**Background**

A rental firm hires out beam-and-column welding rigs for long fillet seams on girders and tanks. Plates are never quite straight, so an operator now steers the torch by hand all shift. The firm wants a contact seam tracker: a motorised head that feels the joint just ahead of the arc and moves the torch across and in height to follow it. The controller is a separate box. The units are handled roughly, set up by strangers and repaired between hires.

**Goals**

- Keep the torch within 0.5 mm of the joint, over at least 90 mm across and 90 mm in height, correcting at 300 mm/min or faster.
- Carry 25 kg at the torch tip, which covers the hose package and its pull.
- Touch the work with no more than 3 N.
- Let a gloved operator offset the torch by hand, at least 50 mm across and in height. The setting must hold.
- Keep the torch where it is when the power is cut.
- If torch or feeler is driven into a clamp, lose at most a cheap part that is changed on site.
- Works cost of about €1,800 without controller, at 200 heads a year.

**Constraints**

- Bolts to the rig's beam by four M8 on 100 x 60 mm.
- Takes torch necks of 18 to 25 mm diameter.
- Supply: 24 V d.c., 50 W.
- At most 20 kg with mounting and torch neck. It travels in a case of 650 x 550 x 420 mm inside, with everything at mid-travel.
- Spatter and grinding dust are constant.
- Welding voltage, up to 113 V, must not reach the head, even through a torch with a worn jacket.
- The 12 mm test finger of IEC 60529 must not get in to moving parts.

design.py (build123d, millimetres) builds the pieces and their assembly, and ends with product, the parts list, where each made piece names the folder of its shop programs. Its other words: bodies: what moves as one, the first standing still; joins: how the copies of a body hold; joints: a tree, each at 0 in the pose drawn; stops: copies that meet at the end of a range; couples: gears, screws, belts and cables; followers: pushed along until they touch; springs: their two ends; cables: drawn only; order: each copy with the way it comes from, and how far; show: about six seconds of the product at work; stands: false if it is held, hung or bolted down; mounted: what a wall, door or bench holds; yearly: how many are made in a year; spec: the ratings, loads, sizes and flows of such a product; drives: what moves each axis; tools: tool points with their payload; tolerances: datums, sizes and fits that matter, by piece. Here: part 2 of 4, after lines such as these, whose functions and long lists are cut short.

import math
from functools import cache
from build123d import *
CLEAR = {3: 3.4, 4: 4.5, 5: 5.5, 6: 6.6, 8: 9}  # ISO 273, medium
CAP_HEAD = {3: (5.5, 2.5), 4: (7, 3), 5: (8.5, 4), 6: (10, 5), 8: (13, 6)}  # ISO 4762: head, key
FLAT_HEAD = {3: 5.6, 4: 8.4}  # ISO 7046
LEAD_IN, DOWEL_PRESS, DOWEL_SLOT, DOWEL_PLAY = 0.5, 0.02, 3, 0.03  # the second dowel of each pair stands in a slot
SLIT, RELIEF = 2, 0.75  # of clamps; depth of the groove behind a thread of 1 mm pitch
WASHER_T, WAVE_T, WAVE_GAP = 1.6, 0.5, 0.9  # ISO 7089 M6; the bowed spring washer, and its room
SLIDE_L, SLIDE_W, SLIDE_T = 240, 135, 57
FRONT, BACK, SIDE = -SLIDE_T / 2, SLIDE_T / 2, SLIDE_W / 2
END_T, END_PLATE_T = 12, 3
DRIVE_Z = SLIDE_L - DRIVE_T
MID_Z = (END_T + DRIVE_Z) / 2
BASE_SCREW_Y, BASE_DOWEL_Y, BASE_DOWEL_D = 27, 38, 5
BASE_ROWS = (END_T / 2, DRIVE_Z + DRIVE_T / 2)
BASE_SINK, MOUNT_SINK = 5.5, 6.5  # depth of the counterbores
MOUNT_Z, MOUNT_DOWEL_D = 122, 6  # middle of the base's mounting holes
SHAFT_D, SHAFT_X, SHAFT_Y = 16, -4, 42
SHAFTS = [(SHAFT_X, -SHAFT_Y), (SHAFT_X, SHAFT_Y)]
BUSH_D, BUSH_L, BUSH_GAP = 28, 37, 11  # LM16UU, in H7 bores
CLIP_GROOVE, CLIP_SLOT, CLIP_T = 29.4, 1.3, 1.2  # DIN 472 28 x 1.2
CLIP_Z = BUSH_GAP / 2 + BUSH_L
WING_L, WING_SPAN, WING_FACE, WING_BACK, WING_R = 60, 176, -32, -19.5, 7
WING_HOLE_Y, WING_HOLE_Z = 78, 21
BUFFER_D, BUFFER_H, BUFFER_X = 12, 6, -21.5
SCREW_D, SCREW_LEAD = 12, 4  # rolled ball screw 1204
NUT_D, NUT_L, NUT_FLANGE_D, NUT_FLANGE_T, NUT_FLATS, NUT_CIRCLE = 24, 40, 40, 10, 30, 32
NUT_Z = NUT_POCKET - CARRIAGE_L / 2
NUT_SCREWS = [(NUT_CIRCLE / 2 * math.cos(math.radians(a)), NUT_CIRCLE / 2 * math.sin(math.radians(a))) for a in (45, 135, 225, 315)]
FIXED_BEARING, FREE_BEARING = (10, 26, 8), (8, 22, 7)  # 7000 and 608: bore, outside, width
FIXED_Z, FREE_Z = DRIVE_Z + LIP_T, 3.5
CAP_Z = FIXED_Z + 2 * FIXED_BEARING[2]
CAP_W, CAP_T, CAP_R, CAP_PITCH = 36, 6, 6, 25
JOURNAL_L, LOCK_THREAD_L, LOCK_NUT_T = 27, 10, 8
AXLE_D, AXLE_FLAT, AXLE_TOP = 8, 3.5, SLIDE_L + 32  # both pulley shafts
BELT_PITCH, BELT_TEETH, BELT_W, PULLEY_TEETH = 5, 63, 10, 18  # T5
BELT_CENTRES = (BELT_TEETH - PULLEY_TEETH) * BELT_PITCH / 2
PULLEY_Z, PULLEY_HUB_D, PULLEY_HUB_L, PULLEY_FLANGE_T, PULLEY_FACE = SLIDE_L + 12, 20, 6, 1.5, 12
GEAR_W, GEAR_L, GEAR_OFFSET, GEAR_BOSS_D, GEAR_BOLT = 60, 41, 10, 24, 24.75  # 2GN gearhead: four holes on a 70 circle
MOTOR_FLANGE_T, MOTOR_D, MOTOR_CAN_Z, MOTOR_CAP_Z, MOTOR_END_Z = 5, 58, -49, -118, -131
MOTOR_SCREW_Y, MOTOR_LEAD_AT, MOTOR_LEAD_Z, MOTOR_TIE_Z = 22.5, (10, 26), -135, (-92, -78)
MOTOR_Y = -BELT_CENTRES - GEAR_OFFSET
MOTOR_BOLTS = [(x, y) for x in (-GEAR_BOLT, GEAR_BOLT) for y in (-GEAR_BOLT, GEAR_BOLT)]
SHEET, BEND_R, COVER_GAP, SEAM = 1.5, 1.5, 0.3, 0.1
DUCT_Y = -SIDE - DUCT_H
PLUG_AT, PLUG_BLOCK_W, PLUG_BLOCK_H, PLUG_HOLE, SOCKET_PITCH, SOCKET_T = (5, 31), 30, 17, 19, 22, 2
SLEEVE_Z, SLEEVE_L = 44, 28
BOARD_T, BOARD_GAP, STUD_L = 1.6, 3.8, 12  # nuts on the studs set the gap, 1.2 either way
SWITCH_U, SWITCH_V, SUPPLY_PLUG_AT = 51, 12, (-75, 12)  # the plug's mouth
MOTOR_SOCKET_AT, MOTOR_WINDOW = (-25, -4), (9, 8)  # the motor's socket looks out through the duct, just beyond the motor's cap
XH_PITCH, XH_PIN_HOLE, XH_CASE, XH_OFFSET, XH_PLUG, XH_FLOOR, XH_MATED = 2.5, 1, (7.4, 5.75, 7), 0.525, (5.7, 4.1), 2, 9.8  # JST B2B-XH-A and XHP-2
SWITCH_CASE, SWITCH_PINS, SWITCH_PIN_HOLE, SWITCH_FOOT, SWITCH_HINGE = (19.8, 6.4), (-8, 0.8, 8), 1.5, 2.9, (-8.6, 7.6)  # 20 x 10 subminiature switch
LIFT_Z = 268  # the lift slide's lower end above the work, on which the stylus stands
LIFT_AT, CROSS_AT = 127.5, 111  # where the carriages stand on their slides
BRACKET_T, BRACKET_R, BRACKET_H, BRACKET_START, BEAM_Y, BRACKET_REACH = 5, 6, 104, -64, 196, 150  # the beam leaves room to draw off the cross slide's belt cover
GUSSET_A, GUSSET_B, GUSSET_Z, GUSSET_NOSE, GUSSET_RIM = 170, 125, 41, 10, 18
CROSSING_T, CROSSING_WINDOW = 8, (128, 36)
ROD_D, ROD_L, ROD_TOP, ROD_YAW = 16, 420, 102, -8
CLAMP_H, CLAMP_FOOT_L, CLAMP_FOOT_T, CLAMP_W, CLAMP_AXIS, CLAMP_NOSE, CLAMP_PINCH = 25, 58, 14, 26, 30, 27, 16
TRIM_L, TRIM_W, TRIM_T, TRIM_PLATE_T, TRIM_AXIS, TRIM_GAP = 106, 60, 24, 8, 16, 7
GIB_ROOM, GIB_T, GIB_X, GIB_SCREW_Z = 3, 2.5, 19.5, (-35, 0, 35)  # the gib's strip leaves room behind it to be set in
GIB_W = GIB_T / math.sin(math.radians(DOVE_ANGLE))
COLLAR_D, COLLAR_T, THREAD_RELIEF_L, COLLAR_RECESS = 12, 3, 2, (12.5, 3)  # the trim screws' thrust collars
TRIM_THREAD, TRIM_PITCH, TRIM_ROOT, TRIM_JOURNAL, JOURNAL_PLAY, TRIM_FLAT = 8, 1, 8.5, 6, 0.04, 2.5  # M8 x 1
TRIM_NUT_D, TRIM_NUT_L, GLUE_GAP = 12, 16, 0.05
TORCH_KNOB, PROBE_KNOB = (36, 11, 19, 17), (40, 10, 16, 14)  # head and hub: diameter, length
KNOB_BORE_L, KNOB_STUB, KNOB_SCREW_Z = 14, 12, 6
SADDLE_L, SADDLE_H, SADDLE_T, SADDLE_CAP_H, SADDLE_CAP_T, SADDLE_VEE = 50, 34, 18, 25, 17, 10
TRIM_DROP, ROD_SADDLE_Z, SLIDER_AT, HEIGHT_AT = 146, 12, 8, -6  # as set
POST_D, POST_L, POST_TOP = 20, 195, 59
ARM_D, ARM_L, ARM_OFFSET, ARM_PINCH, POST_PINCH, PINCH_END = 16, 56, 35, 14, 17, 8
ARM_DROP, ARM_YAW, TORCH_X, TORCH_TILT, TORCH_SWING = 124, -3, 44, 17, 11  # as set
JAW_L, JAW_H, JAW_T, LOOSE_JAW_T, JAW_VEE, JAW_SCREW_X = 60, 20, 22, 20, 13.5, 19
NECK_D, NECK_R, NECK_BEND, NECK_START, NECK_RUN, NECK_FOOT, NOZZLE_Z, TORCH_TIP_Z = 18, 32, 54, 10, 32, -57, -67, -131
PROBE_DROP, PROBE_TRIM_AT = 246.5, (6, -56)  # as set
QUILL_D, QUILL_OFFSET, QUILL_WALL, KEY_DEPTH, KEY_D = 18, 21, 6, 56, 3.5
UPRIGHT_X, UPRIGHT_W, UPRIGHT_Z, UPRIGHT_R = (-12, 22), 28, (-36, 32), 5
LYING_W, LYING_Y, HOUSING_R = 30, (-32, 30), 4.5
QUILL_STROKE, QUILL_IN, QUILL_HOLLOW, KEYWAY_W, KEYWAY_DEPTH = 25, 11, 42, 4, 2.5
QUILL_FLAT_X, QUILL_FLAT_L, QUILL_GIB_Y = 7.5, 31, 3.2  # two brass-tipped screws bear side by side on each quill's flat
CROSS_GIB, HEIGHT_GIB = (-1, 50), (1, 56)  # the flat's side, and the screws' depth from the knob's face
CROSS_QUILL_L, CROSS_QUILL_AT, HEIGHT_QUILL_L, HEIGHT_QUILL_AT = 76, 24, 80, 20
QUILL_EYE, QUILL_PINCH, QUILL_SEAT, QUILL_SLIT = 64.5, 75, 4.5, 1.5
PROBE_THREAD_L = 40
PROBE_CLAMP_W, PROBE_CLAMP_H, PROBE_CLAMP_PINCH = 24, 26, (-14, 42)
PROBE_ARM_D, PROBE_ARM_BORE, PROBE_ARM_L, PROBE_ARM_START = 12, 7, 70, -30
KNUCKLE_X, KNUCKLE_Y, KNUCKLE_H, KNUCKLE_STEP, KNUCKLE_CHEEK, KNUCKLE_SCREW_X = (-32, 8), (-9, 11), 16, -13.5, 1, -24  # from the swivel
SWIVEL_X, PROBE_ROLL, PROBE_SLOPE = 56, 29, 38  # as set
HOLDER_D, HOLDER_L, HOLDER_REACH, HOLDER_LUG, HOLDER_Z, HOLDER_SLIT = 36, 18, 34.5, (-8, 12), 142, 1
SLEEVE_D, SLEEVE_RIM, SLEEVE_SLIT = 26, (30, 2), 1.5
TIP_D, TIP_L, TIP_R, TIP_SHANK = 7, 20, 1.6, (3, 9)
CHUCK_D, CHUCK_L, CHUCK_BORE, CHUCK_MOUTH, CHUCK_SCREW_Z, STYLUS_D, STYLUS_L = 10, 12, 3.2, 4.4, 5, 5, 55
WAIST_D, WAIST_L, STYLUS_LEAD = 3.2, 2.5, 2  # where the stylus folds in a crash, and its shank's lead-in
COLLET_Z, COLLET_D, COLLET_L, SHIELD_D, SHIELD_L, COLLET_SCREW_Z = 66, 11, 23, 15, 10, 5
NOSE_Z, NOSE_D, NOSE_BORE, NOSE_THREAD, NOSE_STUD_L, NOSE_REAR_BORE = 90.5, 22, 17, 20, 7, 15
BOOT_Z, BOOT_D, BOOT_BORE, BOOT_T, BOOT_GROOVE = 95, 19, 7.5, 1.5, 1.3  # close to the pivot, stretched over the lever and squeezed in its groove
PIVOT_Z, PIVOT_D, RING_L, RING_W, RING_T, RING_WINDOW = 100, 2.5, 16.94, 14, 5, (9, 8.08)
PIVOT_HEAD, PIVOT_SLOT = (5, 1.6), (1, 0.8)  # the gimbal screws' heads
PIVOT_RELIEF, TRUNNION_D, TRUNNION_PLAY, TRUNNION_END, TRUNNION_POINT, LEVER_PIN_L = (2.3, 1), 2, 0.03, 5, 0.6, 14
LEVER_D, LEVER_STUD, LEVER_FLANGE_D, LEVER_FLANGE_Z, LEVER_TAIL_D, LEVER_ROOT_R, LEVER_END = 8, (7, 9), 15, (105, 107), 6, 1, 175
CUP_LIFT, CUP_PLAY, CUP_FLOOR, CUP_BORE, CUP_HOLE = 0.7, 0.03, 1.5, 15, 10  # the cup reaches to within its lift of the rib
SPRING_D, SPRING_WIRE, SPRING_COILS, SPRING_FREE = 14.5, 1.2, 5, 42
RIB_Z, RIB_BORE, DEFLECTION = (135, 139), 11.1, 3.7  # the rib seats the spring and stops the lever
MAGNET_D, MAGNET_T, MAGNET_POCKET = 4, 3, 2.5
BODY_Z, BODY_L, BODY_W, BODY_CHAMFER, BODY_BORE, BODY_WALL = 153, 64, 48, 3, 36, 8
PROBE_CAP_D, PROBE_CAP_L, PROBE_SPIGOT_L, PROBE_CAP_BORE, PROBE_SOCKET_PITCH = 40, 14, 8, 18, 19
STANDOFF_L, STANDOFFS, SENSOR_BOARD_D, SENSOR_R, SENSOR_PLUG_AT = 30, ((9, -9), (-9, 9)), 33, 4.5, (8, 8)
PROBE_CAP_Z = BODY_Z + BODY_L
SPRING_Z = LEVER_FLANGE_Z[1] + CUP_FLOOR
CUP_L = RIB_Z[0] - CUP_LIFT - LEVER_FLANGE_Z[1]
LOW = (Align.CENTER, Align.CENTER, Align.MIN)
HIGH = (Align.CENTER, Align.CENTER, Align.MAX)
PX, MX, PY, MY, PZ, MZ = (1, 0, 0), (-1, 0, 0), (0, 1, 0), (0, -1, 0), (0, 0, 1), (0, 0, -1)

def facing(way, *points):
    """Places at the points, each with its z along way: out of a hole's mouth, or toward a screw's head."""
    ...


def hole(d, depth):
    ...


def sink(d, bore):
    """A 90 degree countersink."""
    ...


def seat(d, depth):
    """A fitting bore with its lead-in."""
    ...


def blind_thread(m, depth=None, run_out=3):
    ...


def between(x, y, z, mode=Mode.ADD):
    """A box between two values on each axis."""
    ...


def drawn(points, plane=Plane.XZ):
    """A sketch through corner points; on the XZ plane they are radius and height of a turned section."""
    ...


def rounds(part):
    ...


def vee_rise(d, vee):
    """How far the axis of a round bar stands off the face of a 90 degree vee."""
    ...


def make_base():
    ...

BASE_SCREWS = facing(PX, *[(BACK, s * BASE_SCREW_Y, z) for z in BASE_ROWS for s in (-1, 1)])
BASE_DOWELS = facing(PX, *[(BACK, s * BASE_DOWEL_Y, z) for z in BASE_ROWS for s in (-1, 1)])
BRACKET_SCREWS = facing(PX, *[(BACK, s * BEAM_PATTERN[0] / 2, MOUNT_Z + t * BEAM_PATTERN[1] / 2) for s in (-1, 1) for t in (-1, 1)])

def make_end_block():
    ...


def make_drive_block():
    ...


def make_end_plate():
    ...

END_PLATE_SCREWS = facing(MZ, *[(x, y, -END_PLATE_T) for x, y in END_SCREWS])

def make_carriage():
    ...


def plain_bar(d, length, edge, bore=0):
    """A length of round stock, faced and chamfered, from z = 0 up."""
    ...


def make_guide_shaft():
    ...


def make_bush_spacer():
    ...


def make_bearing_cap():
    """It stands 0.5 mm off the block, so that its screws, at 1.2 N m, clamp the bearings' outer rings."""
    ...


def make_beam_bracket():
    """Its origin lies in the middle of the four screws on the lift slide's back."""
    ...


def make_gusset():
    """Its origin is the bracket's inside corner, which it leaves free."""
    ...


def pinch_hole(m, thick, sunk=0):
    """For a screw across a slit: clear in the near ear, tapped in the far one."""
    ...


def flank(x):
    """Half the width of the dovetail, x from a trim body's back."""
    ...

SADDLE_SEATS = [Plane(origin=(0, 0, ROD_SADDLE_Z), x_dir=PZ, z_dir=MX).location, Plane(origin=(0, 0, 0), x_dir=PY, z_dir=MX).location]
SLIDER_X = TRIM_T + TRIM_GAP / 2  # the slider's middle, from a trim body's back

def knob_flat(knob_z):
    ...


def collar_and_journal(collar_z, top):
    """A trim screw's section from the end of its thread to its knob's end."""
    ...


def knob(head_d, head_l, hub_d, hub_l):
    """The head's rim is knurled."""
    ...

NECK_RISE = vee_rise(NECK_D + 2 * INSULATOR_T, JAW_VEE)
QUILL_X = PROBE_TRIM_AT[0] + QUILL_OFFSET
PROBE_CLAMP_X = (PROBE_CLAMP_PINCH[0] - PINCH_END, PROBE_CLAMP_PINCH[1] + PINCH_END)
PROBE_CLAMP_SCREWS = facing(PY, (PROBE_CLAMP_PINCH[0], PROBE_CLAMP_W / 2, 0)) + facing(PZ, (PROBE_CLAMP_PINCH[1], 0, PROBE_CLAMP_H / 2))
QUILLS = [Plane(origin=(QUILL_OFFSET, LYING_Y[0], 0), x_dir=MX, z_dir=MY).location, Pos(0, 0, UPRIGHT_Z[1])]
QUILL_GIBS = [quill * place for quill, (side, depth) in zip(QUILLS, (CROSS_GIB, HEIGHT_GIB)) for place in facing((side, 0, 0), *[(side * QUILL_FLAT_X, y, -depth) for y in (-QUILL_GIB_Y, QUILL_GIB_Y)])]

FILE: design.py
def make_probe_clamp():
    """Grips the main rod along z and the cross quill along y."""
    w, h = PROBE_CLAMP_W, PROBE_CLAMP_H
    with BuildPart() as clamp:
        between(PROBE_CLAMP_X, (-w / 2, w / 2), (-h / 2, h / 2))
        with Locations((0, 0, h / 2)):
            seat(ROD_D, h)
        with Locations(*facing(PY, (QUILL_X, w / 2, 0))):
            seat(QUILL_D, w)
        for place, thick in zip(PROBE_CLAMP_SCREWS, (w, h)):
            with Locations(place):
                pinch_hole(6, thick)
        between((PROBE_CLAMP_X[0], 0), (-SLIT / 2, SLIT / 2), (-h, h), Mode.SUBTRACT)
        between((QUILL_X, PROBE_CLAMP_X[1]), (-w, w), (-SLIT / 2, SLIT / 2), Mode.SUBTRACT)
    return clamp.part


LYING_X = (QUILL_OFFSET - LYING_W / 2, QUILL_OFFSET + LYING_W / 2)


def housing_outline():
    with BuildSketch(Plane.YZ.offset(LYING_X[0])) as outline:
        with Locations((0, sum(UPRIGHT_Z) / 2)):
            Rectangle(UPRIGHT_W, UPRIGHT_Z[1] - UPRIGHT_Z[0])
        with Locations((sum(LYING_Y) / 2, 0)):
            Rectangle(LYING_Y[1] - LYING_Y[0], LYING_W)
        fillet([v for v in outline.vertices() if abs(v.X) < UPRIGHT_W / 2 + 1 and abs(v.Y) < LYING_W / 2 + 1], HOUSING_R)  # the cutter's corners
    return outline.sketch


def make_probe_trim_housing():
    with BuildPart() as housing:
        between(UPRIGHT_X, (-UPRIGHT_W / 2, UPRIGHT_W / 2), UPRIGHT_Z)
        fillet(housing.edges().filter_by(Axis.Z).group_by(Axis.X)[0], UPRIGHT_R)
        between(LYING_X, LYING_Y, (-LYING_W / 2, LYING_W / 2))
        extrude(housing_outline(), amount=UPRIGHT_X[1] - LYING_X[0])
        for quill, length, wall in zip(QUILLS, (LYING_Y[1] - LYING_Y[0], UPRIGHT_Z[1] - UPRIGHT_Z[0]), (LYING_W / 2, UPRIGHT_W / 2)):
            with Locations(quill * facing(MZ, (0, 0, -length))[0]):
                seat(QUILL_D, length - QUILL_WALL)
                hole(TRIM_JOURNAL, length)
            with Locations(quill * facing(PY, (0, wall, -KEY_DEPTH))[0]):
                hole(5, wall)
        with Locations(*[gib * Pos(0, 0, UPRIGHT_X[1] - QUILL_FLAT_X) for gib in QUILL_GIBS]):
            hole(4, UPRIGHT_X[1])
    return housing.part


QUILL_MIDWAY = QUILL_IN + QUILL_STROKE / 2
QUILL_R = (QUILL_D - JOURNAL_PLAY) / 2


def quill(length, gib):
    """The gib screws on its flat keep it from turning and rocking; the keyway's ends only stop it."""
    side, depth = gib
    flat_z = QUILL_MIDWAY - depth
    Cylinder(QUILL_R, length, align=HIGH)
    seat(TRIM_NUT_D, TRIM_NUT_L)
    hole(TRIM_ROOT, QUILL_HOLLOW)
    between((side * QUILL_FLAT_X, side * QUILL_D), (-QUILL_D, QUILL_D), (flat_z - QUILL_FLAT_L / 2, flat_z + QUILL_FLAT_L / 2), Mode.SUBTRACT)
    with BuildSketch(Plane.XZ.offset(-QUILL_D / 2)) as keyway:
        with Locations((0, QUILL_MIDWAY - KEY_DEPTH)):
            SlotOverall(QUILL_STROKE + KEY_D, KEYWAY_W, rotation=90)
    extrude(keyway.sketch, amount=KEYWAY_DEPTH, mode=Mode.SUBTRACT)


def rims(part, radius):
    return [e for e in rounds(part) if abs(e.radius - radius) < 0.005 and e.is_closed]


def make_cross_quill():
    with BuildPart() as part:
        quill(CROSS_QUILL_L, CROSS_GIB)
        chamfer(rims(part, QUILL_R), 0.5)
    return part.part


def make_height_quill():
    with BuildPart() as part:
        quill(HEIGHT_QUILL_L, HEIGHT_GIB)
        chamfer(rims(part, QUILL_R), 0.5)
        with Locations(*facing(PX, (QUILL_D / 2, 0, -QUILL_EYE))):
            hole(PROBE_ARM_D, QUILL_D)
        with Locations(*facing(MY, (0, -QUILL_D / 2, -QUILL_PINCH))):
            pinch_hole(4, QUILL_D, QUILL_D / 2 - QUILL_SEAT)
        between((-QUILL_D, QUILL_D), (-QUILL_SLIT / 2, QUILL_SLIT / 2), (-HEIGHT_QUILL_L, -QUILL_EYE), Mode.SUBTRACT)
    return part.part


COLLAR_Z = -QUILL_WALL - WAVE_GAP
PROBE_THREAD_Z = (COLLAR_Z - COLLAR_T - PROBE_THREAD_L, COLLAR_Z - COLLAR_T - THREAD_RELIEF_L)


def make_probe_trim_screw():
    """Held between its collar, on a wave washer, and its knob, on a plain one."""
    foot, r = PROBE_THREAD_Z[0], TRIM_THREAD / 2
    with BuildPart() as screw:
        revolve(drawn([(0, foot), (r - RELIEF, foot), (r, foot + RELIEF), *collar_and_journal(COLLAR_Z, WASHER_T + KNOB_STUB)]), Axis.Z)
        knob_flat(WASHER_T)
    return screw.part


def make_probe_knob():
    return knob(*PROBE_KNOB)


def make_probe_arm():
    return plain_bar(PROBE_ARM_D, PROBE_ARM_L, 0.5, bore=PROBE_ARM_BORE)


KNUCKLE_BORE_L = PROBE_ARM_START + PROBE_ARM_L - SWIVEL_X - KNUCKLE_X[0]


def make_knuckle():
    """Its origin is the swivel, on the arm's axis."""
    (near, far), h = KNUCKLE_Y, KNUCKLE_H / 2
    with BuildPart() as knuckle:
        between(KNUCKLE_X, KNUCKLE_Y, (-h, h))
        between((KNUCKLE_STEP, KNUCKLE_X[1]), (KNUCKLE_CHEEK, far), (-h, h), Mode.SUBTRACT)
        with Locations(*facing(MX, (KNUCKLE_X[0], 0, 0))):
            seat(PROBE_ARM_D, KNUCKLE_BORE_L)
        with Locations(*facing(MY, (0, near, 0))):
            hole(CLEAR[6], far - near)
        with Locations(*facing(PY, (KNUCKLE_SCREW_X, far, 0))):
            hole(4, far)
    return knuckle.part


def holder_outline():
    with BuildSketch() as outline:
        Circle(HOLDER_D / 2)
        with Locations((0, sum(HOLDER_LUG) / 2)):
            Rectangle(HOLDER_REACH + HOLDER_L / 2, HOLDER_LUG[1] - HOLDER_LUG[0], align=(Align.MAX, Align.CENTER))
        fillet([v for v in outline.vertices() if -HOLDER_D / 2 < v.X < 0], 4.5)
    return outline.sketch


def make_probe_holder():
    """One screw grips the probe and clamps the swivel; the slit shuts at its tip before the ring is overstrained."""
    with BuildPart() as holder:
        extrude(holder_outline(), amount=HOLDER_L / 2, both=True)
        with Locations((0, 0, HOLDER_L / 2)):
            seat(SLEEVE_D, HOLDER_L)
        with Locations(*facing(MY, (-HOLDER_REACH, HOLDER_LUG[0], 0))):
            hole(6, HOLDER_LUG[1] - HOLDER_LUG[0])
            hole(CLEAR[6], -HOLDER_LUG[0])
        between((-2 * HOLDER_REACH, 0), (-HOLDER_SLIT / 2, HOLDER_SLIT / 2), (-HOLDER_L, HOLDER_L), Mode.SUBTRACT)
    return holder.part


def make_insulating_sleeve():
    with BuildPart() as sleeve:
        Cylinder(SLEEVE_D / 2, HOLDER_L, align=HIGH)
        chamfer(rounds(sleeve).sort_by(Axis.Z)[0], 0.5)
        Cylinder(SLEEVE_RIM[0] / 2, SLEEVE_RIM[1], align=LOW)
        Hole(NOSE_D / 2)
        between((-SLEEVE_D, 0), (-SLEEVE_SLIT / 2, SLEEVE_SLIT / 2), (-SLEEVE_D, SLEEVE_D), Mode.SUBTRACT)
    return sleeve.part


# ---------------------------------------------------------------- probe: made pieces
def make_probe_nose():
    """Its origin is the gimbal's centre; its stud is M20 x 1."""
    r, stud, bore, rib, rear, end = NOSE_D / 2, NOSE_THREAD / 2, NOSE_BORE / 2, RIB_BORE / 2, NOSE_REAR_BORE / 2, BODY_Z + NOSE_STUD_L
    outside = [(r - 1, NOSE_Z), (r, NOSE_Z + 1), (r, BODY_Z), (stud - RELIEF, BODY_Z), (stud - RELIEF, BODY_Z + 2), (stud, BODY_Z + 2), (stud, end - RELIEF), (stud - RELIEF, end)]
    inside = [(rear, end), (rear, RIB_Z[1]), (rib, RIB_Z[1]), (rib, RIB_Z[0]), (bore, RIB_Z[0]), (bore, BOOT_Z + BOOT_GROOVE), (BOOT_D / 2, BOOT_Z + BOOT_GROOVE), (BOOT_D / 2, BOOT_Z), (bore, BOOT_Z), (bore, NOSE_Z + 0.4), (bore + 0.4, NOSE_Z)]
    with BuildPart() as nose:
        revolve(drawn([(x, z - PIVOT_Z) for x, z in outside + inside]), Axis.Z)
        with Locations(*facing(PY, (0, r, 0))):
            hole(3, NOSE_D)
    return nose.part


def make_probe_body():
    with BuildPart() as body:
        Box(BODY_W, BODY_W, BODY_L, align=LOW)
        chamfer(body.edges().filter_by(Axis.Z), BODY_CHAMFER)
        with Locations((0, 0, BODY_L)):
            seat(BODY_BORE, BODY_L - BODY_WALL)
            hole(NOSE_THREAD, BODY_L)
        with Locations(*BODY_SCREWS):
            hole(CLEAR[3], BODY_W / 2)
            sink(FLAT_HEAD[3], CLEAR[3])
    return body.part


BODY_SCREWS = [facing(way, (way[0] * BODY_W / 2, way[1] * BODY_W / 2, BODY_L - PROBE_SPIGOT_L / 2))[0] for way in (PX, PY)]


def make_probe_cap():
    r, spigot = PROBE_CAP_D / 2, (BODY_BORE - 0.06) / 2
    with BuildPart() as cap:
        revolve(drawn([(PROBE_CAP_BORE / 2, -PROBE_SPIGOT_L), (spigot - 0.5, -PROBE_SPIGOT_L), (spigot, 0.5 - PROBE_SPIGOT_L), (spigot, 0), (r, 0), (r, PROBE_CAP_L - 0.5), (r - 0.5, PROBE_CAP_L), (PROBE_CAP_BORE / 2, PROBE_CAP_L)]), Axis.Z)
        with Locations((0, 0, PROBE_CAP_L)), GridLocations(PROBE_SOCKET_PITCH, PROBE_SOCKET_PITCH, 2, 2):
            blind_thread(3, 6)
        with Locations(*facing(MZ, *[(x, y, -PROBE_SPIGOT_L) for x, y in STANDOFFS])):
            blind_thread(3)
        with Locations(*[facing(way, (way[0] * spigot, way[1] * spigot, -PROBE_SPIGOT_L / 2))[0] for way in (PX, PY)]):
            hole(3, spigot)
    return cap.part


PIVOT_HOLE = PIVOT_D + 0.04


def make_gimbal_ring():
    """An oval: its ends fit the nose and its window's flats the lever, so that neither floats along its pins; across them both are free."""
    with BuildPart() as ring:
        with BuildSketch():
            SlotOverall(RING_L, RING_W, rotation=90)
            SlotOverall(*RING_WINDOW, rotation=90, mode=Mode.SUBTRACT)
        extrude(amount=RING_T / 2, both=True)
        chamfer([edge for face in ring.faces().filter_by(Axis.Z) for edge in face.inner_wires()[0].edges()], LEAD_IN)
        with Locations(*facing(PX, (RING_W / 2, 0, 0))):
            seat(PIVOT_HOLE, RING_W)
        with Locations(*facing(PY, (0, RING_L / 2, 0)), *facing(MY, (0, -RING_L / 2, 0))):
            seat(TRUNNION_D, RING_L / 2)
    return ring.part


TRUNNION_THREAD_Z = (-PIVOT_RELIEF[1], (NOSE_BORE - NOSE_D) / 2)


def make_gimbal_screw():
    """An M3 pivot that stops on its head; its point finds the ring's countersink while the cup is pushed home on the rib."""
    head, root, j = PIVOT_HEAD[0] / 2, PIVOT_RELIEF[0] / 2, (TRUNNION_D - TRUNNION_PLAY) / 2
    (high, low), point = TRUNNION_THREAD_Z, TRUNNION_END - NOSE_D / 2
    shank = [(0, point), (j - TRUNNION_POINT, point), (j, point + TRUNNION_POINT), (j, low + j - root), (3 / 2, low + 3 / 2 - root), (3 / 2, high), (root, high), (root, 0)]
    with BuildPart() as screw:
        revolve(drawn([*shank, (head, 0), (head, PIVOT_HEAD[1]), (0, PIVOT_HEAD[1])]), Axis.Z)
        with Locations((0, 0, PIVOT_HEAD[1])):
            Box(PIVOT_SLOT[0], PIVOT_HEAD[0], PIVOT_SLOT[1], align=HIGH, mode=Mode.SUBTRACT)
    return screw.part


def make_probe_lever():
    """Its origin is the gimbal's centre; the sprung cup bears on its flange and centres it."""
    shoulder, stud, r, tail, flange = COLLET_Z + COLLET_L, (LEVER_STUD[0] - 0.03) / 2, LEVER_D / 2, LEVER_TAIL_D / 2, LEVER_FLANGE_D / 2
    tip, (low, high) = shoulder - LEVER_STUD[1], LEVER_FLANGE_Z
    section = [(0, tip), (stud - 0.5, tip), (stud, tip + 0.5), (stud, shoulder), (r, shoulder), (r, low), (flange, low), (flange, high), (tail, high), (tail, LEVER_END), (0, LEVER_END)]
    with BuildPart() as lever:
        revolve(drawn([(x, z - PIVOT_Z) for x, z in section]), Axis.Z)
        fillet(min(rims(lever, tail), key=lambda rim: rim.center().Z), LEVER_ROOT_R)
        with Locations((0, 0, LEVER_END - PIVOT_Z)):
            hole(MAGNET_D + 0.1, MAGNET_POCKET)
        with Locations(*facing(PX, (r, 0, 0))):
            seat(PIVOT_D - DOWEL_PRESS, LEVER_D)
    return lever.part


def make_centring_cup():
    """Long and close in the nose's bore, it cocks by 1.1 mrad at most: 0.11 mm at the stylus tip."""
    with BuildPart() as cup:
        Cylinder((NOSE_BORE - CUP_PLAY) / 2, CUP_L, align=LOW)
        chamfer(rounds(cup), 0.3)
        with Locations((0, 0, CUP_L)):
            hole(CUP_BORE, CUP_L - CUP_FLOOR)
            hole(CUP_HOLE, CUP_L)
    return cup.part


def make_centring_spring():
    with BuildPart() as spring:
        Cylinder(SPRING_D / 2, RIB_Z[0] - SPRING_Z, align=LOW)
        Hole(SPRING_D / 2 - SPRING_WIRE)
    return spring.part


def make_probe_boot():
    with BuildPart() as boot:
        Cylinder(BOOT_D / 2, BOOT_T, align=LOW)
        Hole(BOOT_BORE / 2)
    return boot.part


COLLET_SCREWS = [(STYLUS_D, COLLET_D, COLLET_SCREW_Z), (LEVER_STUD[0], SHIELD_D, COLLET_L - COLLET_SCREW_Z)]  # bore, outside, height


def make_stylus_collet():
    r, shield, step = COLLET_D / 2, SHIELD_D / 2, COLLET_L - SHIELD_L
    with BuildPart() as collet:
        revolve(drawn([(0, 0), (r - 1, 0), (r, 1), (r, step), (shield - 0.5, step), (shield, step + 0.5), (shield, COLLET_L), (0, COLLET_L)]), Axis.Z)
        with Locations((0, 0, COLLET_L)):
            hole(STYLUS_D, COLLET_L)
            hole(LEVER_STUD[0], LEVER_STUD[1] + 0.5)
            hole(LEVER_STUD[0] - 0.2, LEVER_STUD[1] + 1.5)
            sink(LEVER_STUD[0] + 0.4, LEVER_STUD[0])
        for _, outside, z in COLLET_SCREWS:
            with Locations(*facing(PY, (0, outside / 2, z))):
                hole(3, outside / 2)
    return collet.part


WAIST_Z = (COLLET_Z - TIP_L - WAIST_L, COLLET_Z - TIP_L)


def make_stylus():
    """The weakest link to the work: in a crash its waist folds at 20 N, 52 N when work-hardened; the lever's tail bears 62 N."""
    r, chuck = (STYLUS_D - 0.04) / 2, CHUCK_D / 2
    waist = [(r, WAIST_Z[0]), (WAIST_D / 2, WAIST_Z[0]), (WAIST_D / 2, WAIST_Z[1]), (r, WAIST_Z[1])]
    with BuildPart() as stylus:
        revolve(drawn([(0, 0), (chuck - 1, 0), (chuck, 1), (chuck, CHUCK_L - 1), (chuck - 1, CHUCK_L), (r, CHUCK_L), *waist, (r, STYLUS_L - STYLUS_LEAD), (r - 0.4, STYLUS_L), (0, STYLUS_L)]), Axis.Z)
        with Locations(*facing(MZ, (0, 0))):
            hole(CHUCK_BORE, TIP_SHANK[1] + 0.5)
            sink(CHUCK_MOUTH, CHUCK_BORE)
        with Locations(*facing(MX, (-chuck, 0, CHUCK_SCREW_Z))):
            hole(3, chuck)
    return stylus.part


def make_stylus_tip():
    shank, top, cone = TIP_SHANK[0] / 2, TIP_L + TIP_SHANK[1], math.radians(20)
    tangent = (TIP_R * math.cos(cone), TIP_R * (1 - math.sin(cone)))
    with BuildPart() as tip:
        with BuildSketch(Plane.XZ):
            with BuildLine():
                RadiusArc((0, 0), tangent, -TIP_R)
                Polyline(tangent, (TIP_D / 2, tangent[1] + (TIP_D / 2 - tangent[0]) / math.tan(cone)), (TIP_D / 2, TIP_L), (shank, TIP_L), (shank, top - 0.3), (shank - 0.3, top), (0, top), (0, 0))
            make_face()
        revolve(axis=Axis.Z)
        fillet([e for e in rims(tip, shank) if abs(e.center().Z - TIP_L) < 0.1], 0.6)
    return tip.part


def make_sensor_board():
    with BuildPart() as board:
        Cylinder(SENSOR_BOARD_D / 2, BOARD_T, align=LOW)
        with Locations(*STANDOFFS):
            Hole(3.2 / 2)
    return board.part


# ---------------------------------------------------------------- bought: fasteners
def socket(key, depth, top):
    with BuildSketch(Plane.XY.offset(top)) as hexagon:
        RegularPolygon(key / 2, 6, major_radius=False)
    extrude(hexagon.sketch, amount=-depth, mode=Mode.SUBTRACT)


def cross_recess(m, top):
    for size in ((m, m / 4), (m / 4, m)):
        with Locations((0, 0, top)):
            Box(*size, m / 4, align=HIGH, mode=Mode.SUBTRACT)


def shank(m, length):
    return [(0, -length), (0.39 * m, -length), (m / 2, 0.12 * m - length)]


@cache
def cap_screw(m, length):
    head, key = CAP_HEAD[m]
    with BuildPart() as screw:
        revolve(drawn([*shank(m, length), (m / 2, 0), (head / 2, 0), (head / 2, 0.9 * m), (0.45 * head, m), (0, m)]), Axis.Z)
        socket(key, 0.55 * m, m)
    return screw.part


@cache
def pan_screw(length):
    with BuildPart() as screw:
        revolve(drawn([*shank(3, length), (1.5, 0), (2.8, 0), (2.8, 1.1), (2.4, 1.9), (1.6, 2.4), (0, 2.4)]), Axis.Z)
        cross_recess(3, 2.4)
    return screw.part


@cache
def flat_screw(m, length):
    with BuildPart() as screw:
        revolve(drawn([*shank(m, length), (m / 2, (m - FLAT_HEAD[m]) / 2), (FLAT_HEAD[m] / 2, 0), (0, 0)]), Axis.Z)
        cross_recess(m, 0)
    return screw.part


@cache
def set_screw(m, length):
    with BuildPart() as screw:
        revolve(drawn([*shank(m, length), (m / 2, 0), (0, 0)]), Axis.Z)
        socket(m / 2, 0.45 * min(m + 2, length), 0)
    return screw.part


def make_button_screw():
    with BuildPart() as screw:
        with BuildSketch(Plane.XZ):
            with BuildLine():
                Polyline((2.5, 3.3), (0, 3.3), *shank(6, 20), (3, 0), (5.25, 0), (5.25, 0.6))
                RadiusArc((5.25, 0.6), (2.5, 3.3), -5.6)
            make_face()
        revolve(axis=Axis.Z)
        socket(4, 2.1, 3.3)
    return screw.part


BRASS_TIP_D, BRASS_TIP_OUT, BRASS_TIP_L, TIPPED_L = 1.9, 0.9, 1.9, 8


def make_tipped_screw():
    with BuildPart() as screw:
        with Locations((0, 0, BRASS_TIP_OUT)):
            Cylinder(4 / 2, TIPPED_L - BRASS_TIP_OUT, align=LOW)
        chamfer(rounds(screw), 0.42)
        Cylinder(BRASS_TIP_D / 2, BRASS_TIP_L, align=LOW, mode=Mode.SUBTRACT)
        socket(2, 2.5, TIPPED_L)
    return screw.part


def make_brass_tip():
    with BuildPart() as tip:
        Cylinder(BRASS_TIP_D / 2, BRASS_TIP_L, align=LOW)
        chamfer(rounds(tip).sort_by(Axis.Z)[0], 0.15)
    return tip.part


KEY_L, KEY_DOG = 8, 2.5


def make_key_screw():
    with BuildPart() as screw:
        Cylinder(5 / 2, KEY_L - KEY_DOG, align=HIGH)
        Cylinder(KEY_D / 2, KEY_L, align=HIGH)
        socket(2.5, 2, 0)
    return screw.part


def make_thumb_screw():
    with BuildPart() as screw:
        revolve(drawn([*shank(3, 4), (1.5, 0), (2.5, 0), (2.5, 2), (5, 2), (5, 5), (4.5, 5.5), (0, 5.5)]), Axis.Z)
        with Locations((0, 0, 4)), PolarLocations(5, 20):
            Box(0.5, 0.6, 5, mode=Mode.SUBTRACT)
    return screw.part


@cache
def dowel(d, length):
    return plain_bar(d, length, d / 10)


@cache
def ring(bore, d, t):
    with BuildPart() as part:
        Cylinder(d / 2, t, align=LOW)
        Hole(bore / 2)
    return part.part


def make_wave_washer():
    """A washer with one bow, as it sits, pressed down to its room."""
    bow = WAVE_GAP - WAVE_T
    with BuildPart() as washer:
        with BuildSketch(Plane.XZ):
            with BuildLine():
                under, over = (ThreePointArc((-7, z - 0.36 * bow), (0, z + bow), (7, z - 0.36 * bow)) for z in (0, WAVE_T))
                Line(under @ 0, over @ 0)
                Line(under @ 1, over @ 1)
            make_face()
        extrude(amount=7, both=True)
        Cylinder(12 / 2, 4 * WAVE_GAP, mode=Mode.INTERSECT)
        Hole(6.4 / 2)
    return washer.part


def make_clinch_stud():
    with BuildPart() as stud:
        Cylinder(3 / 2, STUD_L, align=LOW)
        chamfer(rounds(stud).sort_by(Axis.Z)[-1], 0.35)
    return stud.part


def hexagon_nut(thick):
    with BuildPart() as nut:
        with BuildSketch():
            RegularPolygon(5.5 / 2, 6, major_radius=False)
        extrude(amount=thick)
        Hole(3 / 2)
    return nut.part


def make_standoff():
    with BuildPart() as standoff:
        with BuildSketch():
            RegularPolygon(5.5 / 2, 6, major_radius=False)
        extrude(amount=STANDOFF_L)
        Cylinder(3 / 2, 6, align=HIGH)
        with Locations((0, 0, STANDOFF_L)):
            hole(3, 7)
    return standoff.part


def make_bore_circlip():
    outer = CLIP_GROOVE / 2
    with BuildPart() as clip:
        with BuildSketch():
            Circle(outer)
            with Locations((0, -0.6)):
                Circle(outer - 2.3, mode=Mode.SUBTRACT)
            with Locations((-4.6, -11.4), (4.6, -11.4)):
                Circle(2.2)
                Circle(1, mode=Mode.SUBTRACT)
            Rectangle(5.4, outer, align=(Align.CENTER, Align.MAX), mode=Mode.SUBTRACT)
        extrude(amount=CLIP_T)
    return clip.part


def make_shaft_circlip():
    with BuildPart() as clip:
        with BuildSketch():
            with Locations((0, 0.3)):
                Circle(5)
            with Locations((-2.1, -4.8), (2.1, -4.8)):
                Rectangle(2.4, 3.6)
            with Locations((-2.1, -5.4), (2.1, -5.4)):
                Circle(0.6, mode=Mode.SUBTRACT)
            Circle(7.6 / 2, mode=Mode.SUBTRACT)
            Rectangle(1.8, 7, align=(Align.CENTER, Align.MAX), mode=Mode.SUBTRACT)
        extrude(amount=-0.8)
    return clip.part


# ---------------------------------------------------------------- bought: guides and drive
def make_ball_bush():
    with BuildPart() as bush:
        Cylinder(BUSH_D / 2, BUSH_L)
        chamfer(rounds(bush), 0.5)
        Hole(SHAFT_D / 2 + 0.02)
    return bush.part


def inner_ring(bore, d, width):
    return ring(bore, bore + 0.32 * (d - bore), width)


def outer_ring(bore, d, width):
    """With its balls and both seals, which lie a little inside its faces."""
    with BuildPart() as part:
        Cylinder(d / 2, width, align=LOW)
        chamfer(rounds(part), 0.3)
        with Locations(*facing(PZ, (0, 0, width)), *facing(MZ, (0, 0, 0))):
            hole(d - 0.32 * (d - bore), 0.4)
        Hole((bore + 0.32 * (d - bore)) / 2 + 0.1)
    return part.part


SCREW_Z = FREE_Z + FREE_BEARING[2]


def axle_flat(z):
    between((AXLE_FLAT, AXLE_D), (-AXLE_D, AXLE_D), z, Mode.SUBTRACT)


def make_ball_screw():
    r, free, fixed, step = SCREW_D / 2, FREE_BEARING[0] / 2, FIXED_BEARING[0] / 2, FIXED_Z + JOURNAL_L
    groove = [(free, FREE_Z - 0.9), (free - 0.2, FREE_Z - 0.9), (free - 0.2, FREE_Z), (free, FREE_Z)]
    with BuildPart() as screw:
        revolve(drawn([(0, 1), (free - 0.4, 1), (free, 1.4), *groove, (free, SCREW_Z), (r, SCREW_Z), (r, FIXED_Z), (fixed, FIXED_Z), (fixed, step - 0.6), (fixed - 0.6, step), (AXLE_D / 2, step), (AXLE_D / 2, AXLE_TOP - 0.5), (AXLE_D / 2 - 0.5, AXLE_TOP), (0, AXLE_TOP)]), Axis.Z)
        axle_flat((PULLEY_Z, AXLE_TOP))
    return screw.part


def make_ball_nut():
    with BuildPart() as nut:
        Cylinder(NUT_FLANGE_D / 2, NUT_FLANGE_T, align=HIGH)
        Box(NUT_FLATS, NUT_FLANGE_D, NUT_FLANGE_T, align=HIGH, mode=Mode.INTERSECT)
        with Locations(*NUT_SCREWS):
            Hole(CLEAR[4] / 2)
        Cylinder(NUT_D / 2, NUT_L - NUT_FLANGE_T, align=LOW)
        chamfer(rounds(nut).sort_by(Axis.Z)[-1], 0.8)
        Hole(SCREW_D / 2 + 0.2)
    return nut.part


def make_lock_nut():
    with BuildPart() as nut:
        Cylinder(7, LOCK_NUT_T, align=LOW)
        with BuildSketch(Plane.XY.offset(2)):
            RegularPolygon(8, 6, major_radius=False)
        extrude(amount=LOCK_NUT_T - 2)
        Hole(FIXED_BEARING[0] / 2)
    return nut.part


PULLEY_R = PULLEY_TEETH * BELT_PITCH / (2 * math.pi)


def make_pulley():
    tips, top = PULLEY_R - 0.5, PULLEY_HUB_L + PULLEY_FLANGE_T + PULLEY_FACE
    with BuildPart() as pulley:
        with BuildSketch(Plane.XY.offset(PULLEY_HUB_L + PULLEY_FLANGE_T)):
            Circle(tips)
            with PolarLocations(tips, PULLEY_TEETH):
                Polygon((0.3, 1.7), (-1.9, 0.9), (-1.9, -0.9), (0.3, -1.7), align=None, mode=Mode.SUBTRACT)
        extrude(amount=PULLEY_FACE)
        with Locations((0, 0, PULLEY_HUB_L), (0, 0, top)):
            Cylinder(tips + 2.2, PULLEY_FLANGE_T, align=LOW)
        Cylinder(PULLEY_HUB_D / 2, PULLEY_HUB_L, align=LOW)
        Hole(AXLE_D / 2)
        with Locations(*facing(PX, (PULLEY_HUB_D / 2, 0, PULLEY_HUB_L / 2)), *facing(PY, (0, PULLEY_HUB_D / 2, PULLEY_HUB_L / 2))):
            hole(4, PULLEY_HUB_D / 2 - 2.5)
    return pulley.part


PULLEY_SCREWS = facing(PX, (AXLE_FLAT, 0, PULLEY_Z + PULLEY_HUB_L / 2)) + facing(PY, (0, AXLE_D / 2, PULLEY_Z + PULLEY_HUB_L / 2))


def along_belt(s, h):
    """The point s along the belt's pitch line and h outside it; the pulleys stand at x = 0 and at the centre distance."""
    s, half = s % (BELT_TEETH * BELT_PITCH), BELT_TEETH * BELT_PITCH / 2
    if s >= half:
        x, y = along_belt(s - half, h)
        return BELT_CENTRES - x, -y
    turn = max(s - BELT_CENTRES, 0) / PULLEY_R
    return min(s, BELT_CENTRES) + (PULLEY_R + h) * math.sin(turn), (PULLEY_R + h) * math.cos(turn)


def make_belt():
    tooth = [(-1.3, -0.5), (-0.9, -1.7), (0.9, -1.7), (1.3, -0.5)]
    with BuildPart() as belt:
        with BuildSketch():
            with Locations((BELT_CENTRES / 2, 0)):
                SlotCenterToCenter(BELT_CENTRES, 2 * PULLEY_R + 1)
            Polygon(*[along_belt((k + 0.5) * BELT_PITCH + s, h) for k in range(BELT_TEETH) for s, h in tooth][::-1], align=None, mode=Mode.SUBTRACT)
        extrude(amount=BELT_W / 2, both=True)
    return belt.part


def make_buffer():
    with BuildPart() as buffer:
        Cone(0.42 * BUFFER_D, BUFFER_D / 2, BUFFER_H, align=HIGH)
    return buffer.part


# The gearmotor's origin is the middle of the gearhead's face; the motor lies toward -z.
def motor_square(z, length):
    with BuildSketch(Plane.XY.offset(z)) as square:
        RectangleRounded(GEAR_W, GEAR_W, 3)
        with Locations(*MOTOR_BOLTS):
            Circle(CLEAR[4] / 2, mode=Mode.SUBTRACT)
    extrude(square.sketch, amount=-length)


def make_gearhead():
    with BuildPart() as head:
        motor_square(0, GEAR_L)
        with Locations((0, GEAR_OFFSET, 3)):
            Cylinder(GEAR_BOSS_D / 2, 3, align=HIGH)
            hole(AXLE_D + 0.06, 20)
    return head.part


def make_gear_shaft():
    top = AXLE_TOP - SLIDE_L
    with BuildPart() as shaft:
        with Locations((0, 0, top)):
            Cylinder(AXLE_D / 2, top + 16.9, align=HIGH)
        chamfer(rounds(shaft).sort_by(Axis.Z)[-1], 0.5)
        axle_flat((PULLEY_Z - SLIDE_L, top))
    return shaft.part


def make_motor_flange():
    with BuildPart() as flange:
        motor_square(-GEAR_L, MOTOR_FLANGE_T)
        with Locations((0, 0, MOTOR_CAN_Z)):
            Cylinder(MOTOR_D / 2 + 0.5, -MOTOR_CAN_Z - GEAR_L, align=LOW)
    return flange.part


def make_motor_can():
    with BuildPart() as can:
        with Locations((0, 0, MOTOR_CAP_Z)):
            Cylinder(MOTOR_D / 2, MOTOR_CAN_Z - MOTOR_CAP_Z, align=LOW)
    return can.part


def make_motor_cap():
    head = tie_bolt_head()
    with BuildPart() as cap:
        with Locations((0, 0, MOTOR_END_Z)):
            Cylinder(MOTOR_D / 2 + 0.5, MOTOR_CAP_Z - MOTOR_END_Z, align=LOW)
            fillet(rounds(cap).sort_by(Axis.Z)[0], 1.5)
            Cylinder(14, 2.5, align=HIGH)
            fillet(rounds(cap).sort_by(Axis.Z)[0], 1.5)
        with BuildSketch(Plane.XY.offset(MOTOR_END_Z)):  # notches for the tie bolts
            with GridLocations(0, 2 * MOTOR_SCREW_Y + 10, 1, 2):
                SlotCenterToCenter(10, 9, rotation=90)
        extrude(amount=3, mode=Mode.SUBTRACT)
        with Locations(*facing(MZ, *[(0, s * MOTOR_SCREW_Y, MOTOR_END_Z + 3) for s in (-1, 1)])):
            add(head)
        with Locations((*MOTOR_LEAD_AT, MOTOR_LEAD_Z)):  # the lead's outlet
            Cylinder(4, MOTOR_CAP_Z - MOTOR_LEAD_Z - 3, align=LOW)
            Cylinder(1.7, 8, align=LOW, mode=Mode.SUBTRACT)
    return cap.part


def tie_bolt_head():
    with BuildPart() as head:
        Cylinder(3.4, 2.6, align=LOW)
        fillet(rounds(head).sort_by(Axis.Z)[-1], 1.6)
        cross_recess(3, 2.6)
    return head.part


def make_cable_tie():
    with BuildPart() as tie:
        Cylinder(MOTOR_D / 2 + 1, 3.6)
        with Locations((MOTOR_D / 2 + 2, 0)):
            Box(4.5, 6, 5.5)
        Hole(MOTOR_D / 2)
    return tie.part


# ---------------------------------------------------------------- bought: electrical
def make_switch_case():
    with BuildPart() as case:
        with Locations((0, -SWITCH_FOOT)):
            Box(SWITCH_CASE[0], 10.2, SWITCH_CASE[1], align=(Align.CENTER, Align.MIN, Align.CENTER))
        with GridLocations(9.5, 0, 2, 1):
            Hole(2.35 / 2)
        with Locations(SWITCH_HINGE):
            Cylinder(0.65, 3.8, mode=Mode.SUBTRACT)
    return case.part


def make_switch_lever():
    with BuildPart() as lever:
        with Locations(Location(SWITCH_HINGE, 12.5)):
            Cylinder(0.6, 3.6)
            between((0, 16), (-0.15, 0.15), (-1.8, 1.8))
            for z in (-1.8, 1.5):
                between((15, 17), (-0.15, 4.2), (z, z + 0.3))
            with Locations((16, 3.4)):
                Cylinder(2.4, 3)
    return lever.part


def make_switch_pins():
    with BuildPart() as pins:
        with Locations(*[(x, -SWITCH_FOOT - 3.5 / 2) for x in SWITCH_PINS]):
            Box(0.5, 3.5, 1.3)
    return pins.part


def make_motor_socket():
    """Its origin lies between its pins, on the board; the slot in its wall keys the plug."""
    with BuildPart() as header:
        with Locations((0, XH_OFFSET)):
            Box(*XH_CASE, align=LOW)
        with Locations((0, XH_OFFSET, XH_FLOOR)):
            Box(XH_PLUG[0] + 0.1, XH_PLUG[1] + 0.1, XH_CASE[2], align=LOW, mode=Mode.SUBTRACT)
        between((-1.6, 1.6), (-XH_CASE[1], 0), (XH_FLOOR + 1.5, XH_CASE[2]), Mode.SUBTRACT)
        with GridLocations(XH_PITCH, 0, 2, 1):
            Box(0.64, 0.64, 3.4, align=HIGH)
    return header.part


def make_motor_plug():
    with BuildPart() as plug:
        with Locations((0, XH_OFFSET, XH_FLOOR)):
            Box(*XH_PLUG, XH_MATED - XH_FLOOR, align=LOW)
        with Locations((0, XH_OFFSET, XH_MATED)):
            Box(7.3, XH_PLUG[1], 0.9, align=HIGH)
        between((-1.5, 1.5), (-2.3, 0), (XH_FLOOR + 2, XH_MATED))
    return plug.part


def flanged_socket(pitch, neck, thread, top, poles):
    """A round panel socket on a square flange; its solder cups point to -z."""
    with BuildPart() as part:
        with BuildSketch():
            RectangleRounded(pitch + 7, pitch + 7, 3)
            with GridLocations(pitch, pitch, 2, 2):
                Circle(CLEAR[3] / 2, mode=Mode.SUBTRACT)
        extrude(amount=SOCKET_T)
        Cylinder(neck / 2, top, align=LOW)
        with Locations((0, 0, top)):
            Cylinder(thread / 2, 7, align=HIGH)
        Cylinder(neck / 2 - 1, 5, align=HIGH)
        with PolarLocations(3, poles):
            Cylinder(0.8, 10, align=HIGH)
    return part.part


SLIDE_SOCKET, PROBE_SOCKET = (SOCKET_PITCH, 18, 20, 16, 4), (PROBE_SOCKET_PITCH, 16, 18, 12, 6)  # hole pitch, neck, thread, height, poles


def cable_clamp(z, reach, high):
    """The saddle and two screws that grip the cable."""
    with Locations((0, 0, z)):
        Box(5, 2 * reach + 5, high - 2)
    with Locations(*facing(PX, (0, -reach, z), (0, reach, z))):
        Cylinder(2.2, 10)

def make_slide_plug():
    with BuildPart() as plug:
        revolve(drawn([(10, 9), (11, 9), (11.8, 9.8), (11.8, 21), (10.6, 21.5), (10.4, 26), (8.6, 43), (9.6, 43), (9.6, 50), (5, 50), (5, SLEEVE_Z), (0, SLEEVE_Z), (0, SLIDE_SOCKET[3]), (10, SLIDE_SOCKET[3])]), Axis.Z)
        with Locations((0, 0, 16)), PolarLocations(11.8, 36):
            Box(0.6, 0.8, 9, mode=Mode.SUBTRACT)
        cable_clamp(46.5, 9, 7)
        with Locations(*facing(MY, (0, -9, 31))):  # the screw that locks the shell
            Cylinder(2, 2.2, align=LOW)
            cross_recess(2, 2.2)
        with Locations((0, 0, 50)):
            hole(10, 50 - SLEEVE_Z)
    return plug.part


PROBE_PLUG_L = 48


def make_probe_plug():
    with BuildPart() as plug:
        revolve(drawn([(9, 5), (11, 5), (11.5, 5.5), (11.5, 19), (9.5, 19), (9.5, 20.5), (11, 20.5), (11, 29), (9.2, 30), (8.5, 36), (6, 39), (6, PROBE_PLUG_L), (0, PROBE_PLUG_L), (0, PROBE_SOCKET[3]), (9, PROBE_SOCKET[3])]), Axis.Z)
        with Locations((0, 0, 13), (0, 0, 25)), PolarLocations(11, 8):
            Box(1.8, 2, 6.5)
        cable_clamp(44, 6, 8)
        with Locations((0, 0, PROBE_PLUG_L)):
            hole(6.2, 12)
    return plug.part


# ---------------------------------------------------------------- bought: torch
# Its origin lies in the jaws, on the nozzle's axis; the neck bends toward -x. Its hose package belongs to the welding set and is left out.
NECK_END = Pos(-NECK_R, 0, NECK_START) * Rot(0, -NECK_BEND, 0) * Pos(NECK_R, 0, NECK_RUN)
LINER_D, COLLAR_HOLE_TURN = 6, -45


def make_torch_neck():
    bend_end = (NECK_END * Pos(0, 0, -NECK_RUN)).position
    with BuildPart() as neck:
        with BuildLine() as path:
            foot = Line((0, 0, NECK_FOOT), (0, 0, NECK_START))
            TangentArc(foot @ 1, bend_end, tangent=PZ)
            Line(bend_end, NECK_END.position)
        with BuildSketch(Plane.XY.offset(NECK_FOOT)):
            Circle(NECK_D / 2)
            Circle(LINER_D / 2, mode=Mode.SUBTRACT)
        sweep(path=path.wire())
        revolve(drawn([(NECK_D / 2 - 1, NECK_FOOT), (11.5, NECK_FOOT), (11.5, -36), (NECK_D / 2 - 1, -32)]), Axis.Z)  # the nozzle's insulator
    return neck.part


def make_torch_connector():
    """The spigot that the hose package plugs onto, with its gas hole."""
    with BuildPart() as connector:
        revolve(drawn([(LINER_D / 2, 0), (8.3, 0), (8.3, 15), (8.6, 15), (8.6, 17), (7.6, 17), (7.6, 26), (5.5, 26), (5.5, 28.5), (7.4, 28.5), (7.4, 31), (5.7, 31), (5.7, 58), (5, 59), (3.8, 59), (3.8, 31), (LINER_D / 2, 31)]), Axis.Z)
        with Locations(*facing(MY, (0, -6, 35))):
            hole(2, 6)
    return connector.part


def make_torch_seal():
    with BuildPart() as seal:
        with Locations((0, 0, 27.25)):
            Torus(6.75, 1.25)
    return seal.part


def make_nozzle_collar():
    with BuildPart() as collar:
        revolve(drawn([(LINER_D / 2, NOZZLE_Z), (12.3, NOZZLE_Z), (12.3, NECK_FOOT - 1), (11.5, NECK_FOOT), (LINER_D / 2, NECK_FOOT)]), Axis.Z)
        with Locations(Rot(0, 0, COLLAR_HOLE_TURN) * facing(MY, (0, -13, NOZZLE_Z + 5))[0]):
            hole(5, 3)
    return collar.part


def make_gas_nozzle():
    with BuildPart() as nozzle:
        revolve(drawn([(10, NOZZLE_Z), (12.5, NOZZLE_Z), (12.5, TORCH_TIP_Z + 14), (10.5, TORCH_TIP_Z), (8.5, TORCH_TIP_Z), (10, TORCH_TIP_Z + 14)]), Axis.Z)
    return nozzle.part


def make_contact_tip():
    with BuildPart() as tip:
        revolve(drawn([(LINER_D / 2, NOZZLE_Z), (6, NOZZLE_Z), (6, -92), (4, -92), (4, TORCH_TIP_Z + 8), (2.5, TORCH_TIP_Z), (0.7, TORCH_TIP_Z), (0.7, -90), (LINER_D / 2, -88)]), Axis.Z)
        with Locations(*facing(PX, (6, 0, -78))):
            hole(2.5, 12)  # gas outlets
    return tip.part


# ---------------------------------------------------------------- where things stand
LIFT = Pos(0, 0, LIFT_Z)
CROSS = LIFT * Pos(WING_FACE - CROSSING_T - BACK, -MOUNT_Z, LIFT_AT) * Rot(-90, 0, 0)
SLIDES = [LIFT, CROSS]
CARRIAGES = [LIFT * Pos(0, 0, LIFT_AT), CROSS * Pos(0, 0, CROSS_AT)]
MOTORS = [s * Pos(0, MOTOR_Y, SLIDE_L) for s in SLIDES]
AXLES = [[s, s * Pos(0, -BELT_CENTRES, 0) * Rot(0, 0, -90)] for s in SLIDES]  # ball screw, gear shaft
BOARDS = [s * Plane(origin=(0, DUCT_Y + SHEET + BOARD_GAP, MID_Z), x_dir=PZ, z_dir=PY).location for s in SLIDES]
SWITCHES = [b * Pos(s * SWITCH_U, SWITCH_V, BOARD_T + SWITCH_FOOT) * Rot(0, 0, 90 - 90 * s) * Rot(90, 0, 0) for b in BOARDS for s in (-1, 1)]
MOTOR_SOCKETS = [b * Pos(*MOTOR_SOCKET_AT) * Rot(180, 0, 0) for b in BOARDS]
PLUG_BLOCKS = [s * Plane(origin=(PLUG_AT[0], DUCT_Y, PLUG_AT[1]), x_dir=PX, z_dir=MY).location for s in SLIDES]
SOCKETS = [b * Pos(0, 0, PLUG_BLOCK_H) for b in PLUG_BLOCKS]
BRACKET = LIFT * Pos(BACK, 0, MOUNT_Z)

ROD_AT = (CARRIAGES[1] * Pos(WING_FACE - CLAMP_AXIS, 0, 0)).position
CLAMPS = [Pos(ROD_AT) * Pos(0, 0, s * WING_HOLE_Y) for s in (1, -1)]
ROD = Pos(ROD_AT) * Rot(0, 0, ROD_YAW)
CROSS_TRIM = ROD * Plane(origin=(-SADDLE_T - vee_rise(ROD_D, SADDLE_VEE), ROD_SADDLE_Z, -TRIM_DROP), x_dir=MX, z_dir=MY).location
SLIDER = CROSS_TRIM * Plane(origin=(SLIDER_X, 0, SLIDER_AT), x_dir=MX, z_dir=MY).location
HEIGHT_TRIM = SLIDER * Pos(-SLIDER_X, 0, -HEIGHT_AT)
TRIMS = [CROSS_TRIM, HEIGHT_TRIM]
TRIM_PLATES = [t * Rot(turn, 0, 0) * Pos(0, 0, TRIM_L / 2) for t in TRIMS for turn in (0, 180)]
TORCH_SCREWS = [t * Pos(TRIM_AXIS, 0, 0) * Rot(0, 0, 90) for t in TRIMS]
SADDLES = [t * s for t, s in zip(TRIMS, SADDLE_SEATS)]
SADDLE_CAPS = [s * Pos(0, 0, SADDLE_T + 2 * vee_rise(d, SADDLE_VEE) + SADDLE_CAP_T) * Rot(180, 0, 0) for s, d in zip(SADDLES, (ROD_D, POST_D))]
POST = HEIGHT_TRIM * Pos(-SADDLE_T - vee_rise(POST_D, SADDLE_VEE), 0, 0)
CROSS_CLAMP = POST * Pos(0, 0, -ARM_DROP) * Rot(0, 0, ARM_YAW)
TORCH_CLAMP = CROSS_CLAMP * Pos(TORCH_X, -ARM_OFFSET, 0) * Rot(TORCH_TILT, 0, 0)
FIXED_JAW = TORCH_CLAMP * Plane(origin=(-JAW_T - NECK_RISE, 0, 0), x_dir=PY, z_dir=PX).location
LOOSE_JAW = TORCH_CLAMP * Plane(origin=(LOOSE_JAW_T + NECK_RISE, 0, 0), x_dir=PY, z_dir=MX).location
TORCH = TORCH_CLAMP * Rot(0, 0, TORCH_SWING)

PROBE_CLAMP = ROD * Pos(0, 0, -PROBE_DROP)
HOUSING = PROBE_CLAMP * Pos(*PROBE_TRIM_AT, 0)
PROBE_SCREWS = [HOUSING * q for q in QUILLS]
QUILL_PLACES = [s * Pos(0, 0, -at) for s, at in zip(PROBE_SCREWS, (CROSS_QUILL_AT, HEIGHT_QUILL_AT))]
PROBE_KNOBS = [s * Rot(0, 0, 90) for s in PROBE_SCREWS]
PROBE_ARM = QUILL_PLACES[1] * Pos(0, 0, -QUILL_EYE) * Rot(PROBE_ROLL, 0, 0)
KNUCKLE = PROBE_ARM * Pos(SWIVEL_X, 0, 0)
PROBE = KNUCKLE * Pos(0, KNUCKLE_CHEEK - HOLDER_LUG[0], 0) * Rot(0, 90 - PROBE_SLOPE, 0) * Pos(HOLDER_REACH, 0, -HOLDER_Z)
PIVOT = PROBE * Pos(0, 0, PIVOT_Z)
PROBE_END = PROBE * Pos(0, 0, PROBE_CAP_Z + PROBE_CAP_L)
GIB_TIP_Y = flank(GIB_X - 0.39 * 4) + GIB_W  # where a gib screw's point meets the gib


def at(frames, places, shape, lift=0):
    """Copies of a shape at the places of each frame; lift raises them along their own z."""
    return [frame * place * Pos(0, 0, lift) * shape for frame in frames for place in places]


def on(frames, shape, *point):
    return [frame * Pos(*point) * shape for frame in frames]


def square(pitch, z):
    return [Pos(s * pitch / 2, t * pitch / 2, z) for s in (-1, 1) for t in (-1, 1)]


if __name__ == "__main__":
    all_axles = [a for pair in AXLES for a in pair]
    assembly = Compound(children=[
        BRACKET * make_beam_bracket(),  # Beam bracket-1
        *at([BRACKET], [Pos(BRACKET_T, BEAM_Y - BRACKET_T, z) for z in (-GUSSET_Z - BRACKET_T, GUSSET_Z)], make_gusset()),  # Gusset
        *at([LIFT], BRACKET_SCREWS, cap_screw(8, 16), BRACKET_T),  # Bracket screw

        *on(SLIDES, make_base(), 0, 0, 0),  # Base
        *on(SLIDES, make_end_block(), 0, 0, 0),  # End block
        *on(SLIDES, make_drive_block(), 0, 0, DRIVE_Z),  # Drive block
        *at(SLIDES, BASE_SCREWS, cap_screw(5, 16), -BASE_SINK),  # Base screw
        *at(SLIDES, BASE_DOWELS, dowel(BASE_DOWEL_D, 20), -20),  # Base dowel
        *on(SLIDES, make_end_plate(), 0, 0, 0),  # End plate
        *at(SLIDES, END_PLATE_SCREWS, flat_screw(4, 12)),  # End plate screw
        *at(SLIDES, [Pos(x, y, 0.3) for x, y in SHAFTS], make_guide_shaft()),  # Guide shaft
        *at(SLIDES, facing(MX, *[(SHAFT_X - SHAFT_D / 2, y, z) for z in BASE_ROWS for _, y in SHAFTS]), set_screw(5, 12), 12),  # Shaft set screw
        *at(SLIDES, facing(MZ, (BUFFER_X, 0, END_T)) + facing(PZ, (BUFFER_X, 0, DRIVE_Z)), make_buffer()),  # Buffer
        *on(CARRIAGES, make_carriage(), 0, 0, 0),  # Carriage
        *at(CARRIAGES, [Pos(x, y, s * (BUSH_GAP + BUSH_L) / 2) for s in (-1, 1) for x, y in SHAFTS], make_ball_bush()),  # Ball bush
        *at(CARRIAGES, [Pos(x, y, 0.05 - BUSH_GAP / 2) for x, y in SHAFTS], make_bush_spacer()),  # Bush spacer
        *at(CARRIAGES, [facing(way, (x, y, way[2] * CLIP_Z))[0] for way in (MZ, PZ) for x, y in SHAFTS], make_bore_circlip()),  # Bush circlip
        *on(SLIDES, make_ball_screw(), 0, 0, 0),  # Ball screw
        *on(CARRIAGES, make_ball_nut(), 0, 0, NUT_Z),  # Ball nut
        *at(CARRIAGES, facing(MZ, *[(x, y, NUT_Z - NUT_FLANGE_T) for x, y in NUT_SCREWS]), cap_screw(4, 18)),  # Nut screw
        *at(SLIDES, [Pos(0, 0, FIXED_Z + k * FIXED_BEARING[2]) for k in (0, 1)], inner_ring(*FIXED_BEARING)),  # Fixed bearing inner ring
        *at(SLIDES, [Pos(0, 0, FIXED_Z + k * FIXED_BEARING[2]) for k in (0, 1)], outer_ring(*FIXED_BEARING)),  # Fixed bearing outer ring
        *on(SLIDES, make_bearing_cap(), 0, 0, CAP_Z),  # Bearing cap
        *at(SLIDES, square(CAP_PITCH, CAP_Z + CAP_T), cap_screw(4, 16)),  # Bearing cap screw
        *on(SLIDES, make_lock_nut(), 0, 0, CAP_Z),  # Lock nut
